Our gas panel customers keep asking for a small hand shut-off for nitrogen, argon and clean dry air, now and then rough vacuum. I want a quarter-turn ball valve with 1/4 in male face seal ends. It's on or off, never for throttling, and must shut tight from either side. Plan on 5,000 a year at a middle price: people pay for clean and tight, not for show. We have ordinary CNC turning and milling, finishing and a clean assembly bench, and the usual outside firms for castings, forgings, mouldings, pressed parts, sheet metal, springs and fasteners.

It has to work at 150 bar, pass a proof test at 225 bar, and stay tight from -40 to 120 °C without anyone resetting it for the temperature. I need 300 standard litres of air a minute from a 7 bar supply with no more than 0.7 bar lost. No grease or rubber in the gas. If the seal wears, a fitter should be able to tighten or replace it with the body still in the line.

The ends take standard female nuts: 9/16-18 UNF thread, sealing bead on a 7.85 mm circle, 15.7 mm clear behind the bead, and a 3/4 in hexagon that must turn behind the panel. Keep it under 60 mm bead to bead and under 200 g, because some will hang on the tube. Others go in our panels, which have 19.8 mm holes in 1.5 to 4.5 mm plate; stay within 35 mm of the panel's front and sweep no more than 50 mm from the valve's centre. Open or shut must be obvious at a glance. One hand should work it with 60 N at most near the end of the handle, and a 100 N shove there against either end of travel mustn't break anything.

---

**Sealing a ball from both sides**

1. **Ball and stem are one piece, turning in one block of packing.** The alternative is a loose ball between two seat rings, with a separate stem seal. On a 5 mm seat circle, 150 bar pushes such a ball downstream with 15 × 19.6 = 295 N and unloads the upstream seat. It also needs a joint in the body, or a wide opening at the top, to get the seats in, and leaves unpurged space round the ball. A single PTFE packing is seat, stem seal and bearing at once, fills the cavity, and lifts out through the top.

2. **The bore is 3.2 mm.** At 7 bar gauge, a 0.7 bar drop with about 0.9 velocity heads of loss drives air at some 130 m/s through 8.0 mm². That is over 400 standard l/min. A 2.4 mm bore has 56% of the area and would pass at most about 270, which is too little.

3. **The ball is 8 mm, its trunnions 7 mm.** When shut, about 2.3 mm of sealing land lies between the ball's bore mouth and the nearest flow window. A 6 mm ball would leave about 0.6 mm.

4. **Steel backs the PTFE where it has holes.** The packing has four windows. Two support rings carry the flow, and two blind discs face the bore when shut. They stand 0.1 mm off the ball and stop the PTFE creeping into the openings.

**Keeping the PTFE loaded, hot and cold**

5. **Springs load the packing.** A plain screwed gland is simpler, but PTFE shrinks more than steel. From 23 to -40 °C about 300 mm³ of it loses 300 × 0.00036 × 63 = 7 mm³, or 0.12 mm over the 56.5 mm² pressed face. At 120 °C it gains 0.19 mm. A rigid bolt cannot follow that, nor the creep.

6. **Sixteen disc springs, in four nests of four.** Each spring, 12.5 × 6.2 × 0.7 mm, gives about 550 N when pressed 0.19 mm. Four side by side give 2.2 kN, or 39 MPa on the packing. Proof pressure on the whole 11 mm cavity is 22.5 × 95 = 2.14 kN; three springs, at 1.65 kN, would not hold it. Four nests in series have 1.2 mm of travel and are set to 0.76. That becomes 0.64 mm (1.9 kN) cold and 0.95 mm (2.7 kN) hot. Two nests would be almost flat when hot.

7. **The stem floats with the packing.** It can go down 0.4 mm, until the handle meets the neck, while a sump guides its foot, and up 0.15 mm to a conical seat in the gland. Gas that seeps below it at 150 bar pushes with 15 × 38.5 = 580 N, and the seat holds it in, but this comes off the packing's load.

**A body that suits line and panel**

8. **One 316 stainless body, loaded from above.** Hot packing presses on the cavity at up to 2,700 / 56.5 = 48 MPa, well above gas pressure. With 4.4 mm of wall beside the 11 mm bore the hoop stress is about 90 MPa, before the local rise at the port crossings. A cross hole can triple it, past annealed 316's yield of 205, so this must be worked out.

9. **The port axis lies 11.2 mm behind the panel.** A 3/4 in hexagon reaches 11.0 mm at its corners, so the end nuts just turn. The block is 22.5 mm long, which leaves 15.75 mm clear at each end and makes 54 mm bead to bead.

10. **The neck is 3/4-20 UNEF,** which passes the 19.8 mm hole. Inside, M14 × 1 lets the springs and the 12.8 mm gland flange through. A 19.5 mm collar centres the panel.

**A handle that shows and stops**

11. **A long pointer lies along the ports when open.** Hot packing drags with about 0.08 × 34 MPa × 150 mm² × 3.6 mm = 1.5 N m. Dry stainless on stainless would gall, with a friction of 0.5 or more, so the gland's 45° seat is greased. With a friction of 0.2, the 580 N on it could add 0.5 if the packing kept its full load. At 60 N that needs a 34 mm arm; the tail reaches 40.7 mm.

12. **Glass-filled nylon over a brass insert.** A solid steel handle of this outline has some 12 cm³, about 95 g, and would take the valve past 200 g. Nylon also keeps the fingers off hot metal. The brass gives the stem a firm D-shaped drive and the set screw a thread.

13. **The stops are between handle and body.** Two lugs on the brass insert meet raised arcs on the neck's rim, so a shove does not twist the stem. Lugs moulded in the nylon would see about 80 MPa, and at 120 °C nylon has only some 70. On the brass, 100 N at 40.7 mm puts about 270 N on each lug, or 72 MPa on 3.8 mm². It bends the lug's root with 270 × 1.7 / 3.8 = 121 MPa, and drawn brass yields at 170 or more. The nylon pointer bends at the hub with only 100 × 29 / 370 = 8 MPa.

**How each piece is made at 5,000 a year**

- Body: milled from flat bar, turned and threaded, stops milled, beads polished, electropolished. Much of the bar becomes chips, but there are no forging dies to pay for.
- Ball stem: turned from cold-drawn 316, flat milled, cross-drilled from a jig on the flat, polished.
- Packing: turned from PTFE rod, windows cut on a mandrel.
- Rings and discs: pressed and sintered stainless steel, with every face formed along one axis.
- Gland and packing bolt: turned 316; the bolt's hexagon is milled.
- Panel nut: turned from hexagon bar.
- Insert: turned and knurled brass, with the lugs milled and the D-shaped hole broached.
- Handle: PA6-GF30 moulded round the insert, with one side core for the screw.
- Bought: disc springs and an M5 × 8 set screw.

**Assembly, from the ball outward**

1. Push the packing down the stem, so that only its foot stretches over the ball.
2. Press rings and discs into the windows.
3. Press this cartridge into the body, rings to the ports, and hold it in line with a stepped pin.
4. Grease the gland's seat, keeping the packing clean, then add gland and springs, every other nest upside down.
5. Lubricate and tighten the packing bolt, remove the pin and cycle the valve. Once the packing has bedded in, set the bolt 3/4 turn past first touch.
6. Run on the panel nut, fit the handle, tighten the set screw.

**Verdict on each target**

- 150 bar, tight both ways: to be tested. If wall friction takes 30 to 40% of the gland's pressure, the ball sees 23 to 27 MPa at room temperature and about 20 at -40 °C, against 15 MPa of gas. Gas below the stem cuts that to 17 to 20 and, when cold, 14 to 16: stiffer springs must be worked out, along with the drag and body stress that they add.
- 225 bar proof: not shown. Gas below the stem leaves (2,200 - 866) / 56.5 = 24 MPa at the gland and 14 to 17 at the ball, against 22.5 of gas, so it needs the same change and a test, above all at the port crossings.
- -40 to 120 °C without resetting: the springs stay within their travel; sealing when cold needs the change above, then a test.
- Rough vacuum: to be tested.
- Flow: over 400 l/min calculated against 300; to be tested.
- No grease or rubber in the gas: met. Bolt, springs and the gland's seat lie outside the seal.
- Seal service in the line: tightening is met, with the handle off. With the line vented the cartridge also lifts out, but a new one must be lined up without the pin, so a gauge for that must be devised before replacement is tested.
- Ends: met, but the nuts clear the panel by only 0.2 mm.
- Bead to bead: met, 54 mm.
- Mass: about 158 g estimated against 200.
- Panel: met. The nut has 0.5 mm below the hub on 4.5 mm plate, or 0.1 once the stem has sunk as far as it can, and only about two turns of full thread on 1.5 mm plate.
- Height and sweep: met, under 28 mm in front of the panel and 41 mm from centre.
- Open or shut at a glance: met on the tube, by the pointer along the ports; a panel hides these and needs marks, which aren't in the model yet.
- 60 N by hand: about 57 N at 36 mm when hot and at full pressure, but some 65 N if the PTFE's friction is 0.1; to be tested, and at 65 N the tail must be some 4 mm longer.
- 100 N shove: 121 MPa in the brass lugs if both share it, against a yield of at least 170, of which brass loses little at 120 °C; to be tested at that heat. One alone would see 242, so their limits must make both touch.
- Middle price: not costed.
- The program's wider rating, 172 bar and -53 to 148 °C, goes beyond this brief: to be tested.

The main weak spot is creep. Losing 0.38 × 56.5 = 21 mm³ of PTFE, some 7%, halves the spring load and drops the ball's pressure below 15 MPa. At -40 °C a loss of about 3% can be enough, or none with gas below the stem. The bolt must be reset before then, and the gland has 0.55 mm left for it, until it presses the handle onto the neck. The ball's bore also traps a little gas when shut.

design.py (build123d, millimetres) builds the pieces and their assembly, and ends with product, the parts list, where each made piece names the folder of its shop programs. Its other words: bodies: what moves as one, the first standing still; joins: how the copies of a body hold; joints: a tree, each at 0 in the pose drawn; holds_by: the pair that keeps a setting, or hand, or load; stops: copies that meet at the end of a range; order: each copy with the way it comes from, and how far; show: about six seconds of the product at work; stands: false if it is held, hung or bolted down; mounted: what a wall, door or bench holds; yearly: how many are made in a year; spec: the ratings, loads, sizes and flows of such a product.

FILE: design.py
"""Quarter-turn ball valve, 1/4 in male face seal ends, 3.2 mm orifice, 172 bar."""
from math import acos, atan2, cos, hypot, radians, sin, sqrt, tan

from build123d import *

# Body. Heights count from the ball's centre.
BLOCK_L, BLOCK_W, BELOW, ABOVE = 22.5, 19.8, 9.7, 11.2
TIP = 27  # centre to bead

# Ends: face seal 1/4 male, 9/16-18 UNF. Lengths count from the bead.
END_THREAD, END_PITCH, END_THREAD_L, END_RELIEF_D = 14.29, 1.411, 12.2, 11.9
FLARE_L, FLARE_H = 1.6, 0.6  # where the relief widens into the block
NOSE_D, NOSE_L, PILOT_D, PILOT_L = 12.2, 4.8, 11.4, 3.4  # the nose begins with a slimmer pilot
BEAD_D, BEAD_H, BEAD_W, PORT_D = 7.85, 0.4, 1.8, 4.6

# Neck: 3/4-20 UNEF for a 19.8 panel hole
NECK_THREAD, NECK_PITCH, NECK_TOP, NECK_RELIEF_D, NECK_RELIEF_L = 19.05, 1.27, 20, 17.2, 1.9
COLLAR_D, COLLAR_H, ROOT_R = 19.5, 0.3, 0.8  # the collar centres the panel
STOP_Z, RIM_BORE, RIM_H, LUG_W = 23.2, 14.2, 3, 4  # stop arcs on the rim and lugs in the hub
BOLT_THREAD, BOLT_PITCH, BOLT_THREAD_FOOT, RUN_OUT = 14, 1, 15.5, 1.5  # M14 x 1
SPRING_BORE, LEDGE_Z, LEAD_IN = 13, 5.4, 0.5  # room for the springs, and the packing's way from there into the cavity
CAVITY_D, SUMP_H = 11, 1.4

# Cartridge
ORIFICE, MOUTH_R, BALL_D, TRUNNION_D, STEM_D = 3.2, 0.2, 8, 7, 6
TRUNNION_FOOT, TRUNNION_TOP, FLAT_Y, FLAT_L = -5.2, 5.4, 2, 10.5
PACKING_H, WINDOW_D, WINDOW_FLOOR, LIP_HOLE = 8.5, 5.8, 3.85, 3.8
BALL_GAP, SPIGOT_DRAFT = 0.1, 8  # rings and discs follow the ball this closely
GRIP, PLAY, EDGE = 0.09, 0.06, 0.3  # the packing's interference and a slip fit, on diameter; a broken edge
GLAND_H, FLANGE_D, FLANGE_H = 3, 12.8, 1.2  # gland and ball stem are of cold-drawn bar, yield 450 MPa
END_FLOAT = 0.15  # the stem can rise this far before its shoulder seats in the gland
DISC_D, DISC_BORE, DISC_T, DISC_CONE, NEST, NESTS = 12.5, 6.2, 0.7, 0.11, 4, 4  # EN 16983 A 12.5
# The springs' cone is 0.3 when free. Four nests of four in series have 1.2 of travel and are set to 0.76: 2.2 kN, 39 MPa on the packing.
# The PTFE shrinks 0.15 at -53 C, which leaves 32 MPa, and swells 0.24 at 148 C, which leaves 0.2 of travel
BOLT_L, BOLT_BORE, BOLT_CHAMFER, HEX_AF, HEX_H = 4.5, 6.1, 0.6, 9, 2.5

# Panel nut
NUT_AF, NUT_T, NUT_BEVEL, NUT_Z, NUT_TURN = 25.4, 4, 15, 15, 47

# Handle. Its heights count from the underside of the pointer.
HANDLE_Z, HUB_R, HUB_H, WAIST_R = 31.4, 11.3, 11.2, 11.5
TAIL, SHOULDER, POINT = (-40.7, 6.7), (19.8, 6.1), (26.4, 0)
CROWN_X, CROWN_H, CROWN_ALONG_R, CROWN_ACROSS_R = -9, 8.9, 400, 55
FLANK_DRAFT, DRAFT, CORNER_R, BLEND_R = 2.5, 0.7, 1, 0.4
FLUTE_R, FLUTE_DEPTH, FLUTE_PITCH = 0.6, 0.22, 1.17
TAIL_FLUTES, NOSE_FLUTES = (26, 4.4), (9, 2.4)  # count, and the first one's distance from the corner
ARROW, ARROW_H = [(21.4, 0), (12.2, 3), (13.5, 0), (12.2, -3)], 0.35
SCREW_Z, SCREW_HOLE = -0.7, 5.8
SCREW_D, SCREW_PITCH, SCREW_L, SCREW_CHAMFER, KEY_AF, KEY_DEPTH = 5, 0.8, 8, 0.6, 2.5, 3  # ISO 4026 M5 x 8
WALL, POCKET_R, RECESS_R, RECESS_H, LUG_R, LUG_H = 2.4, 0.7, 9, 6.4, 7.1, 3
INSERT_D, INSERT_H, INSERT_FLAT_Y, STEP_W, STEP_H = 17, 10.3, 7.5, 10, 1

# Worked out
RIM_TOP = STOP_Z + RIM_H
FLOOR = -PACKING_H / 2
SUMP_D = TRUNNION_D + PLAY
SPRING_Z = PACKING_H / 2 + GLAND_H
NEST_H = NEST * DISC_T + DISC_CONE
BOLT_Z = SPRING_Z + NESTS * NEST_H
SHOULDER_H = (TRUNNION_D - STEM_D + PLAY) / 2
THRUST_Z = TRUNNION_TOP + END_FLOAT - PLAY / 2 - PACKING_H / 2  # where the gland's seat begins
INSERT_Z = RECESS_H - HUB_H
STEM_TOP = HANDLE_Z + INSERT_Z + INSERT_H
KEY_Y = FLAT_Y + PLAY / 2  # the flat in the insert's bore
BEAD_R = (BEAD_H**2 + BEAD_W**2 / 4) / (2 * BEAD_H)
UP = (Align.CENTER, Align.CENTER, Align.MIN)


def turned(points, plane=Plane.XZ, axis=Axis.Z):
    """A solid of revolution from its half section."""
    with BuildPart() as part:
        with BuildSketch(plane):
            Polygon(*points, align=None)
        revolve(axis=axis)
    return part.part


def make_end():
    """One face seal end, along +X."""
    face, bead, relief = TIP - BEAD_H, BEAD_D / 2, END_RELIEF_D / 2
    pilot, nose, crest, root = PILOT_D / 2, NOSE_D / 2, END_THREAD / 2, BLOCK_L / 2
    with BuildPart() as end:
        with BuildSketch():
            with BuildLine():
                Polyline((root, 0), (face, 0), (face, bead - BEAD_W / 2))
                ThreePointArc((face, bead - BEAD_W / 2), (TIP, bead), (face, bead + BEAD_W / 2))
                Polyline((face, bead + BEAD_W / 2), (face, pilot - EDGE), (face - EDGE, pilot),
                         (TIP - PILOT_L, pilot), (TIP - PILOT_L - (nose - pilot), nose), (TIP - NOSE_L, nose),
                         (TIP - NOSE_L - (crest - nose), crest), (TIP - END_THREAD_L + (crest - relief), crest),
                         (TIP - END_THREAD_L, relief), (root + FLARE_L, relief), (root, relief + FLARE_H), (root, 0))
            make_face()
        revolve(axis=Axis.X)
    return end.part


def make_body():
    relief, crest, collar, foot = NECK_RELIEF_D / 2, NECK_THREAD / 2, COLLAR_D / 2, ABOVE + COLLAR_H
    rim, bolt, springs, cavity, sump = RIM_BORE / 2, BOLT_THREAD / 2, SPRING_BORE / 2, CAVITY_D / 2, SUMP_D / 2
    lead, port, face = crest - relief, PORT_D / 2, TIP - BEAD_H
    with BuildPart() as body:
        with Locations((0, 0, -BELOW)):
            Box(BLOCK_L, BLOCK_W, BELOW + ABOVE, align=UP)
        with PolarLocations(0, 2):
            add(make_end())
        # neck, with its collar, thread relief and rim
        with BuildSketch(Plane.XZ):
            with BuildLine():
                Polyline((relief + ROOT_R, foot), (collar, foot), (collar, ABOVE), (0, ABOVE), (0, RIM_TOP), (relief, RIM_TOP),
                         (relief, NECK_TOP), (crest, NECK_TOP - lead), (crest, ABOVE + NECK_RELIEF_L + lead),
                         (relief, ABOVE + NECK_RELIEF_L), (relief, foot + ROOT_R))
                RadiusArc((relief, foot + ROOT_R), (relief + ROOT_R, foot), -ROOT_R)
            make_face()
        revolve(axis=Axis.Z)
        # bolt thread, spring chamber, packing cavity, and the sump that guides the lower trunnion
        add(turned([(0, RIM_TOP), (rim, RIM_TOP), (rim, STOP_Z), (bolt, STOP_Z - (rim - bolt)), (bolt, BOLT_THREAD_FOOT),
                    (springs, BOLT_THREAD_FOOT - RUN_OUT), (springs, LEDGE_Z), (cavity + EDGE, LEDGE_Z), (cavity, LEDGE_Z - LEAD_IN),
                    (cavity, FLOOR), (sump, FLOOR), (sump, FLOOR - SUMP_H), (0, FLOOR - SUMP_H)]), mode=Mode.SUBTRACT)
        # ports; where they cross the cavity their edges are deburred and electropolished round, drawn sharp
        add(turned([(-face, 0), (-face, port + EDGE), (EDGE - face, port), (face - EDGE, port), (face, port + EDGE), (face, 0)],
                   Plane.XY, Axis.X), mode=Mode.SUBTRACT)
        # two gaps in the rim, each a quarter turn and a lug wide
        with BuildSketch(Plane.XY.offset(STOP_Z)):
            for side in (1, -1):
                with Locations(Location((-side * LUG_W / 2, side * LUG_W / 2), 90 - 90 * side)):
                    Rectangle(NECK_THREAD, NECK_THREAD, align=(Align.MIN, Align.MAX))
        extrude(amount=RIM_H, mode=Mode.SUBTRACT)
    return body.part


def make_ball_stem():
    trunnion, stem = TRUNNION_D / 2, (STEM_D - PLAY) / 2
    with BuildPart() as ball_stem:
        # the conical shoulder leads the packing on, and is the stem's thrust face
        add(turned([(0, TRUNNION_FOOT), (trunnion - EDGE, TRUNNION_FOOT), (trunnion, TRUNNION_FOOT + EDGE), (trunnion, TRUNNION_TOP),
                    (stem, TRUNNION_TOP + SHOULDER_H), (stem, STEM_TOP - EDGE), (stem - EDGE, STEM_TOP), (0, STEM_TOP)]))
        Sphere(BALL_D / 2, rotation=(0, 0, 90))
        # bore, with mouths rounded so that they don't shave the packing
        Cylinder(ORIFICE / 2, 2 * BALL_D, rotation=(0, 90, 0), mode=Mode.SUBTRACT)
        fillet(ball_stem.edges(Select.NEW).filter_by(GeomType.LINE, reverse=True), MOUTH_R)
        # flat for the handle
        with Locations((0, -FLAT_Y, STEM_TOP)):
            Box(STEM_D, STEM_D, FLAT_L, align=(Align.CENTER, Align.MAX, Align.MAX), mode=Mode.SUBTRACT)
    return ball_stem.part


def make_seat_packing():
    with BuildPart() as packing:
        Cylinder((CAVITY_D + GRIP) / 2, PACKING_H)
        Hole((TRUNNION_D - GRIP) / 2)
        # lead-ins at the foot, for the cavity and for the ball
        chamfer(packing.edges().group_by(Axis.Z)[0], EDGE / 2, EDGE, reference=packing.faces().sort_by(Axis.Z)[0])
        Sphere((BALL_D - GRIP) / 2, rotation=(0, 0, 45), mode=Mode.SUBTRACT)
        # four windows, each with a lip that bears on the ball
        for turn in range(0, 360, 90):
            with Locations(Rot(0, 0, turn) * Plane.YZ.offset(CAVITY_D).location):
                CounterBoreHole(LIP_HOLE / 2, WINDOW_D / 2, CAVITY_D - WINDOW_FLOOR, CAVITY_D)
    return packing.part


def make_side_disc():
    """A plug for a window, along +Z. Its back matches the cavity's wall; its spigot fills the lip's hole and cups the ball."""
    rim, spigot = (WINDOW_D + GRIP) / 2, LIP_HOLE / 2
    with BuildPart() as disc:
        add(turned([(0, -1), (spigot - tan(radians(SPIGOT_DRAFT)), -1), (spigot, 0), (rim, 0), (rim, CAVITY_D), (0, CAVITY_D)]))
        with Locations((0, 0, -WINDOW_FLOOR)):
            Cylinder((CAVITY_D - PLAY) / 2, CAVITY_D, rotation=(90, 0, 0), mode=Mode.INTERSECT)
            Sphere(BALL_D / 2 + BALL_GAP, mode=Mode.SUBTRACT)
    return disc.part


def make_support_ring():
    with BuildPart() as ring:
        add(make_side_disc())
        Hole(ORIFICE / 2)
    return ring.part


def make_gland():
    """A plunger for the cavity, with a flange for the springs and a conical seat over the stem's shoulder."""
    plunger, flange, trunnion, stem = (CAVITY_D - PLAY) / 2, FLANGE_D / 2, (TRUNNION_D + PLAY) / 2, STEM_D / 2
    return turned([(trunnion, 0), (plunger, 0), (plunger, GLAND_H - FLANGE_H), (flange, GLAND_H - FLANGE_H), (flange, GLAND_H),
                   (stem, GLAND_H), (stem, THRUST_Z + SHOULDER_H), (trunnion, THRUST_Z)])


def make_disc_spring():
    """As loaded, with its bore high."""
    inner, outer = DISC_BORE / 2, DISC_D / 2
    return turned([(outer, 0), (outer, DISC_T), (inner, DISC_T + DISC_CONE), (inner, DISC_CONE)])


def make_packing_bolt():
    with BuildPart() as bolt:
        Cylinder(BOLT_THREAD / 2, BOLT_L, align=UP)
        chamfer(bolt.edges().filter_by(GeomType.CIRCLE), BOLT_CHAMFER)
        with BuildSketch(Plane.XY.offset(BOLT_L)):
            RegularPolygon(HEX_AF / 2, 6, major_radius=False)
        extrude(amount=HEX_H)
        Hole(BOLT_BORE / 2)
    return bolt.part


def make_panel_nut():
    flat, corner = NUT_AF / 2, NUT_AF / sqrt(3) + 1
    drop = (corner - flat) * tan(radians(NUT_BEVEL))
    with BuildPart() as nut:
        with BuildSketch():
            RegularPolygon(flat, 6, major_radius=False)
        extrude(amount=NUT_T)
        add(turned([(0, 0), (flat, 0), (corner, drop), (corner, NUT_T - drop), (flat, NUT_T), (0, NUT_T)]), mode=Mode.INTERSECT)
        Hole(NECK_THREAD / 2)
    return nut.part


def make_insert_blank():
    rim = INSERT_D / 2
    with BuildPart() as blank:
        add(turned([(0, 0), (LUG_R, 0), (LUG_R, -LUG_H), (rim, -LUG_H), (rim, INSERT_H - EDGE), (rim - EDGE, INSERT_H), (0, INSERT_H)]))
        # straight cuts leave two stop lugs, and a step that the nylon reaches under
        for width, top in ((LUG_W, 0), (STEP_W, STEP_H)):
            aside = (width + INSERT_D) / 2
            with Locations((0, aside, top), (0, -aside, top)):
                Box(2 * INSERT_D, INSERT_D, 2 * LUG_H, align=(Align.CENTER, Align.CENTER, Align.MAX), mode=Mode.SUBTRACT)
        # a smooth flat round the tapped hole, on which the mould's side core shuts
        split(bisect_by=Plane.XZ.offset(INSERT_FLAT_Y), keep=Keep.BOTTOM)
    return blank.part


def stem_hole():
    """The D that fits the stem one way only."""
    with BuildSketch() as hole:
        Circle(STEM_D / 2)
        split(bisect_by=Plane.XZ.offset(KEY_Y), keep=Keep.BOTTOM)
    return hole.sketch


def make_handle_insert():
    # the knurl that the lathe rolls on its outside is drawn plain
    with BuildPart() as insert:
        add(make_insert_blank())
        extrude(stem_hole(), INSERT_H, mode=Mode.SUBTRACT)
        with BuildSketch(Plane.XZ):
            with Locations((0, SCREW_Z - INSERT_Z)):
                Circle(SCREW_D / 2)
        extrude(amount=INSERT_D, mode=Mode.SUBTRACT)
    return insert.part


def crown(drop=0):
    """All that lies under the handle's domed top, lowered by drop."""
    axis, arc = Axis((CROWN_X, 0, CROWN_H - CROWN_ALONG_R), (0, 1, 0)), 16
    with BuildPart() as dome:
        with BuildSketch(Plane.YZ.offset(CROWN_X)):
            with Locations((0, CROWN_H - CROWN_ACROSS_R)):
                Circle(CROWN_ACROSS_R - drop)
            Rectangle(4 * WAIST_R, 4 * CROWN_H, mode=Mode.INTERSECT)
        revolve(axis=axis, revolution_arc=arc)
    return dome.part.rotate(axis, -arc / 2)


def waist_point(corner):
    """Where the flank from this corner runs into the round waist."""
    x, y = corner
    swing = acos(WAIST_R / hypot(x, y))
    angle = atan2(y, x) + (swing if x > 0 else -swing)
    return WAIST_R * cos(angle), WAIST_R * sin(angle)


def pointer_outline():
    with BuildSketch() as outline:
        with BuildLine():
            Polyline(POINT, SHOULDER, waist_point(SHOULDER))
            RadiusArc(waist_point(SHOULDER), waist_point(TAIL), -WAIST_R)
            Line(waist_point(TAIL), TAIL)
            mirror(about=Plane.XZ)
            Line(TAIL, (TAIL[0], -TAIL[1]))
        make_face()
    return outline.sketch


def domed(outline, angle, blend, drop=0):
    """An outline raised with draft as far as the crown, and blended into it."""
    with BuildPart() as part:
        extrude(outline, CROWN_H + 1, dir=(0, 0, 1))
        draft([f for f in part.faces() if abs(f.normal_at().Z) < 0.5], Plane.XY, angle)
        add(crown(drop), mode=Mode.INTERSECT)
        fillet(part.faces().sort_by(Axis.Z)[-1].edges(), blend)
    return part.part


def flutes(corner, count, first):
    """A row of grip flutes on the +Y flank, leaning with its draft."""
    along = (Vector(waist_point(corner)) - Vector(corner)).normalized()
    out = Vector(waist_point(corner)).normalized()
    rise = Vector(0, 0, 1) - out * tan(radians(FLANK_DRAFT))
    start = Vector(corner) + along * first + out * (FLUTE_R - FLUTE_DEPTH) - rise
    return [Solid.make_cylinder(FLUTE_R, CROWN_H + 2, Plane(start + along * FLUTE_PITCH * i, z_dir=rise)) for i in range(count)]


def screw_hole():
    """The drafted opening through which the set screw reaches the insert."""
    with BuildPart() as hole:
        with BuildSketch(Plane.XZ.offset(INSERT_FLAT_Y)):
            with Locations((0, SCREW_Z)):
                Circle(SCREW_HOLE / 2)
        extrude(amount=2 * HUB_R, taper=-DRAFT)
    return hole.part


def make_handle():
    with BuildSketch() as plan:
        add(pointer_outline())
        fillet([v for v in plan.vertices() if abs(v.X) > WAIST_R], CORNER_R)
    with BuildSketch() as hollow:  # the underside
        add(pointer_outline())
        offset(amount=-WALL, kind=Kind.INTERSECTION)
        Circle(WAIST_R, mode=Mode.SUBTRACT)
        fillet(hollow.vertices(), CORNER_R)
    with BuildPart() as arrow:
        with BuildSketch():
            Polygon(*ARROW, align=None)
        extrude(amount=CROWN_H + ARROW_H)
        add(crown(-ARROW_H), mode=Mode.INTERSECT)
    with BuildPart() as handle:
        # pointer
        add(domed(plan.sketch, FLANK_DRAFT, BLEND_R))
        rows = flutes(TAIL, *TAIL_FLUTES) + flutes(SHOULDER, *NOSE_FLUTES)
        add(rows + [flute.mirror(Plane.XZ) for flute in rows], mode=Mode.SUBTRACT)
        add(arrow.part)
        add([domed(pocket, DRAFT, POCKET_R, WALL) for pocket in hollow.faces()], mode=Mode.SUBTRACT)
        # hub
        with BuildSketch():
            Circle(HUB_R)
        extrude(amount=-HUB_H, taper=DRAFT)
        fillet(handle.edges().sort_by(Axis.Z)[0], BLEND_R)
        # recess over the neck's rim, with nylon behind the insert's two stop lugs, set back so that only brass meets the rim
        with BuildSketch(Plane.XY.offset(-HUB_H)):
            Circle(RECESS_R + RECESS_H * tan(radians(DRAFT)))
        extrude(amount=RECESS_H, taper=DRAFT, mode=Mode.SUBTRACT)
        with BuildSketch(Plane.XY.offset(INSERT_Z)):
            with GridLocations(2 * RECESS_R, 0, 2, 1):
                Rectangle(LUG_W / 2, LUG_W - 2 * EDGE)
        extrude(amount=-LUG_H, taper=DRAFT)
        with Locations((0, 0, INSERT_Z)):
            add(make_insert_blank(), mode=Mode.SUBTRACT)
        add(screw_hole(), mode=Mode.SUBTRACT)
    return handle.part


def make_set_screw():
    with BuildPart() as screw:
        with Locations((0, 0, -SCREW_L)):
            Cylinder(SCREW_D / 2, SCREW_L, align=UP)
        chamfer(screw.edges().filter_by(GeomType.CIRCLE), SCREW_CHAMFER)
        with BuildSketch():
            RegularPolygon(KEY_AF / 2, 6, major_radius=False)
        extrude(amount=-KEY_DEPTH, mode=Mode.SUBTRACT)
    return screw.part


if __name__ == "__main__":
    centre = Pos(0, 0, BELOW)
    window = Plane.YZ.offset(WINDOW_FLOOR).location
    ring, disc, spring = make_support_ring(), make_side_disc(), make_disc_spring()
    ways = Location(), Pos(0, 0, DISC_T + DISC_CONE) * Rot(180, 0, 0)  # every other nest lies upside down
    stack = [Pos(0, 0, SPRING_Z + n * NEST_H + i * DISC_T) * ways[n % 2] for n in range(NESTS) for i in range(NEST)]
    assembly = Compound(children=[
        centre * make_body(),  # Body-1
        centre * make_ball_stem(),  # Ball stem-1
        centre * make_seat_packing(),  # Seat packing-1
        *[centre * Rot(0, 0, turn) * window * ring for turn in (0, 180)],  # Support ring
        *[centre * Rot(0, 0, turn) * window * disc for turn in (90, 270)],  # Side disc
        centre * Pos(0, 0, PACKING_H / 2) * make_gland(),  # Gland-1
        *[centre * place * spring for place in stack],  # Disc spring
        centre * Pos(0, 0, BOLT_Z) * make_packing_bolt(),  # Packing bolt-1
        centre * Pos(0, 0, NUT_Z) * Rot(0, 0, NUT_TURN) * make_panel_nut(),  # Panel nut-1
        centre * Pos(0, 0, HANDLE_Z) * make_handle(),  # Handle-1
        centre * Pos(0, 0, HANDLE_Z + INSERT_Z) * make_handle_insert(),  # Handle insert-1
        centre * Pos(0, -FLAT_Y - SCREW_L, HANDLE_Z + SCREW_Z) * Rot(90, 0, 0) * make_set_screw(),  # Set screw-1
    ])


def thread(male, d, pitch, start, end):
    return {"male": male, "d": d, "pitch": pitch, "from": start, "to": end}


BAR = 172  # working pressure, 2,500 psig
STEEL = {"material": "stainless steel 316", "finish": "stainless steel"}
SINTERED = {"material": "sintered stainless steel", "finish": "stainless steel"}
NUT_UP, NUT_DOWN = (360 * gap / NECK_PITCH for gap in (NUT_Z + NUT_T - HANDLE_Z + HUB_H, NUT_Z - ABOVE - COLLAR_H))
FROM_ABOVE = {"from": [0, 0, 1], "travel": 45}
product = {
    "name": "Face seal ball valve",
    "yearly": 5000,
    "pieces": {
        "Body": {"folder": "body", **STEEL, "threads": [
            *[thread(True, END_THREAD, END_PITCH, [s * (TIP - NOSE_L), 0, 0], [s * (TIP - END_THREAD_L), 0, 0]) for s in (1, -1)],
            thread(True, NECK_THREAD, NECK_PITCH, [0, 0, NECK_TOP], [0, 0, ABOVE + NECK_RELIEF_L]),
            thread(False, BOLT_THREAD, BOLT_PITCH, [0, 0, STOP_Z], [0, 0, BOLT_THREAD_FOOT])]},
        "Ball stem": {"folder": "ball_stem", **STEEL},
        "Seat packing": {"folder": "seat_packing", "material": "PTFE", "finish": "white plastic"},
        "Support ring": {"folder": "support_ring", **SINTERED},
        "Side disc": {"folder": "side_disc", **SINTERED},
        "Gland": {"folder": "gland", **STEEL},
        "Disc spring": {"bought": "disc spring EN 16983 A 12.5 x 6.2 x 0.7, 17-7 PH, 640 N", "finish": "stainless steel", "grams": 0.5,
                        "material": "stainless spring steel 301"},
        "Packing bolt": {"folder": "packing_bolt", **STEEL, "threads": [thread(True, BOLT_THREAD, BOLT_PITCH, [0, 0, 0], [0, 0, BOLT_L])]},
        "Panel nut": {"folder": "panel_nut", **STEEL, "threads": [thread(False, NECK_THREAD, NECK_PITCH, [0, 0, 0], [0, 0, NUT_T])]},
        "Handle": {"folder": "handle", "material": "PA6-GF30", "finish": "black plastic"},
        "Handle insert": {"folder": "handle_insert", "material": "brass C360", "finish": "brass"},
        "Set screw": {"bought": f"ISO4026 M{SCREW_D}x{SCREW_L}", "material": "stainless steel 316", "finish": "stainless steel"},
    },
    "bodies": {"frame": ["Body-1"], "stem": ["Ball stem-1", "Handle-1", "Handle insert-1", "Set screw-1"], "nut": ["Panel nut-1"]},
    # The gland's load, more than the fit, seals and holds the packing; the cavity's wall is bored, not blasted for grip
    "joins": [["Seat packing-1", "Body-1", "press"], ["Handle-1", "Handle insert-1", "overmould"],
              *[[f"{piece}-{i}", "Seat packing-1", "press"] for piece in ("Support ring", "Side disc") for i in (1, 2)]],
    "joints": [{"name": "valve", "type": "hinge", "on": "frame", "moves": "stem", "at": [0, 0, BELOW], "axis": [0, 0, -1],
                "range": [0, 90], "holds_by": ["Seat packing-1", "Ball stem-1"]},
               {"name": "panel nut", "type": "screw", "on": "frame", "moves": "nut", "at": [0, 0, BELOW], "axis": [0, 0, -1],
                "pitch": NECK_PITCH, "range": [NUT_UP, NUT_DOWN]}],
    "stops": [{"joint": "valve", "at": at, "between": ["Handle insert-1", "Body-1"]} for at in (0, 90)] + [
        {"joint": "panel nut", "at": NUT_UP, "between": ["Panel nut-1", "Handle-1"]},
        {"joint": "panel nut", "at": NUT_DOWN, "between": ["Panel nut-1", "Body-1"]}],
    "order": [
        {"put": ["Body-1"]},
        {"group": "cartridge", "steps": [
            {"put": ["Ball stem-1"]},
            # Down the stem: only the packing's foot stretches over the ball, never the stem seal, and the gland's load sizes it again
            {"put": ["Seat packing-1"], **FROM_ABOVE},
            *[{"put": [copy], "from": way, "travel": 5} for copy, way in (
                ("Support ring-1", [1, 0, 0]), ("Support ring-2", [-1, 0, 0]), ("Side disc-1", [0, 1, 0]), ("Side disc-2", [0, -1, 0]))]]},
        {"put": ["@cartridge"], **FROM_ABOVE},  # a stepped pin through ports, rings and ball keeps it in line until the bolt is tight
        {"put": ["Gland-1"], **FROM_ABOVE},
        *[{"put": [f"Disc spring-{i + 1}"], **FROM_ABOVE} for i in range(NESTS * NEST)],
        {"put": ["Packing bolt-1"], **FROM_ABOVE},  # lubricated; once the packing has bedded in, set 3/4 turn past first touch
        {"put": ["Panel nut-1"], **FROM_ABOVE},
        # The handle is moulded round its insert, not slid over it
        {"group": "handle", "steps": [{"put": ["Handle insert-1"]}, {"put": ["Handle-1"], **FROM_ABOVE}]},
        {"put": ["@handle"], **FROM_ABOVE},
        {"put": ["Set screw-1"], "from": [0, -1, 0], "travel": 15},
    ],
    "show": [{"move": {"valve": 90}, "seconds": 2}, {"move": {"valve": 90}, "seconds": 1}, {"move": {"valve": 0}, "seconds": 2},
             {"move": {"valve": 0}, "seconds": 1}],
    "stands": False,
    "mounted": ["Body-1"],  # by the line's two face seal nuts, or by a panel
    "spec": {
        "mates": [["Body-1", "face seal 1/4 male", [s * TIP, 0, BELOW], [s, 0, 0]] for s in (1, -1)],
        "size": [TIP - TAIL[0], None, BELOW + HANDLE_Z + CROWN_H], "grams": 158,
        "bar": BAR, "range_c": [-53, 148], "meets": ["N2", "Ar", "clean dry air"],
        "wetted": ["Body-1", "Ball stem-1", "Seat packing-1", "Support ring-1", "Support ring-2", "Side disc-1", "Side disc-2"],
        "flows": [{"of": "nitrogen", "bar": BAR, "in": [2 - TIP, 0, BELOW], "out": [TIP - 2, 0, BELOW],
                   "open": {"valve": 0}, "shut": {"valve": 90}, "bore": ORIFICE}],
        "loads": [{"in": "Body-1", "bar": BAR}, {"joint": "valve", "newton_metres": 1.5}, {"joint": "valve", "newtons": 150}],
    },
}
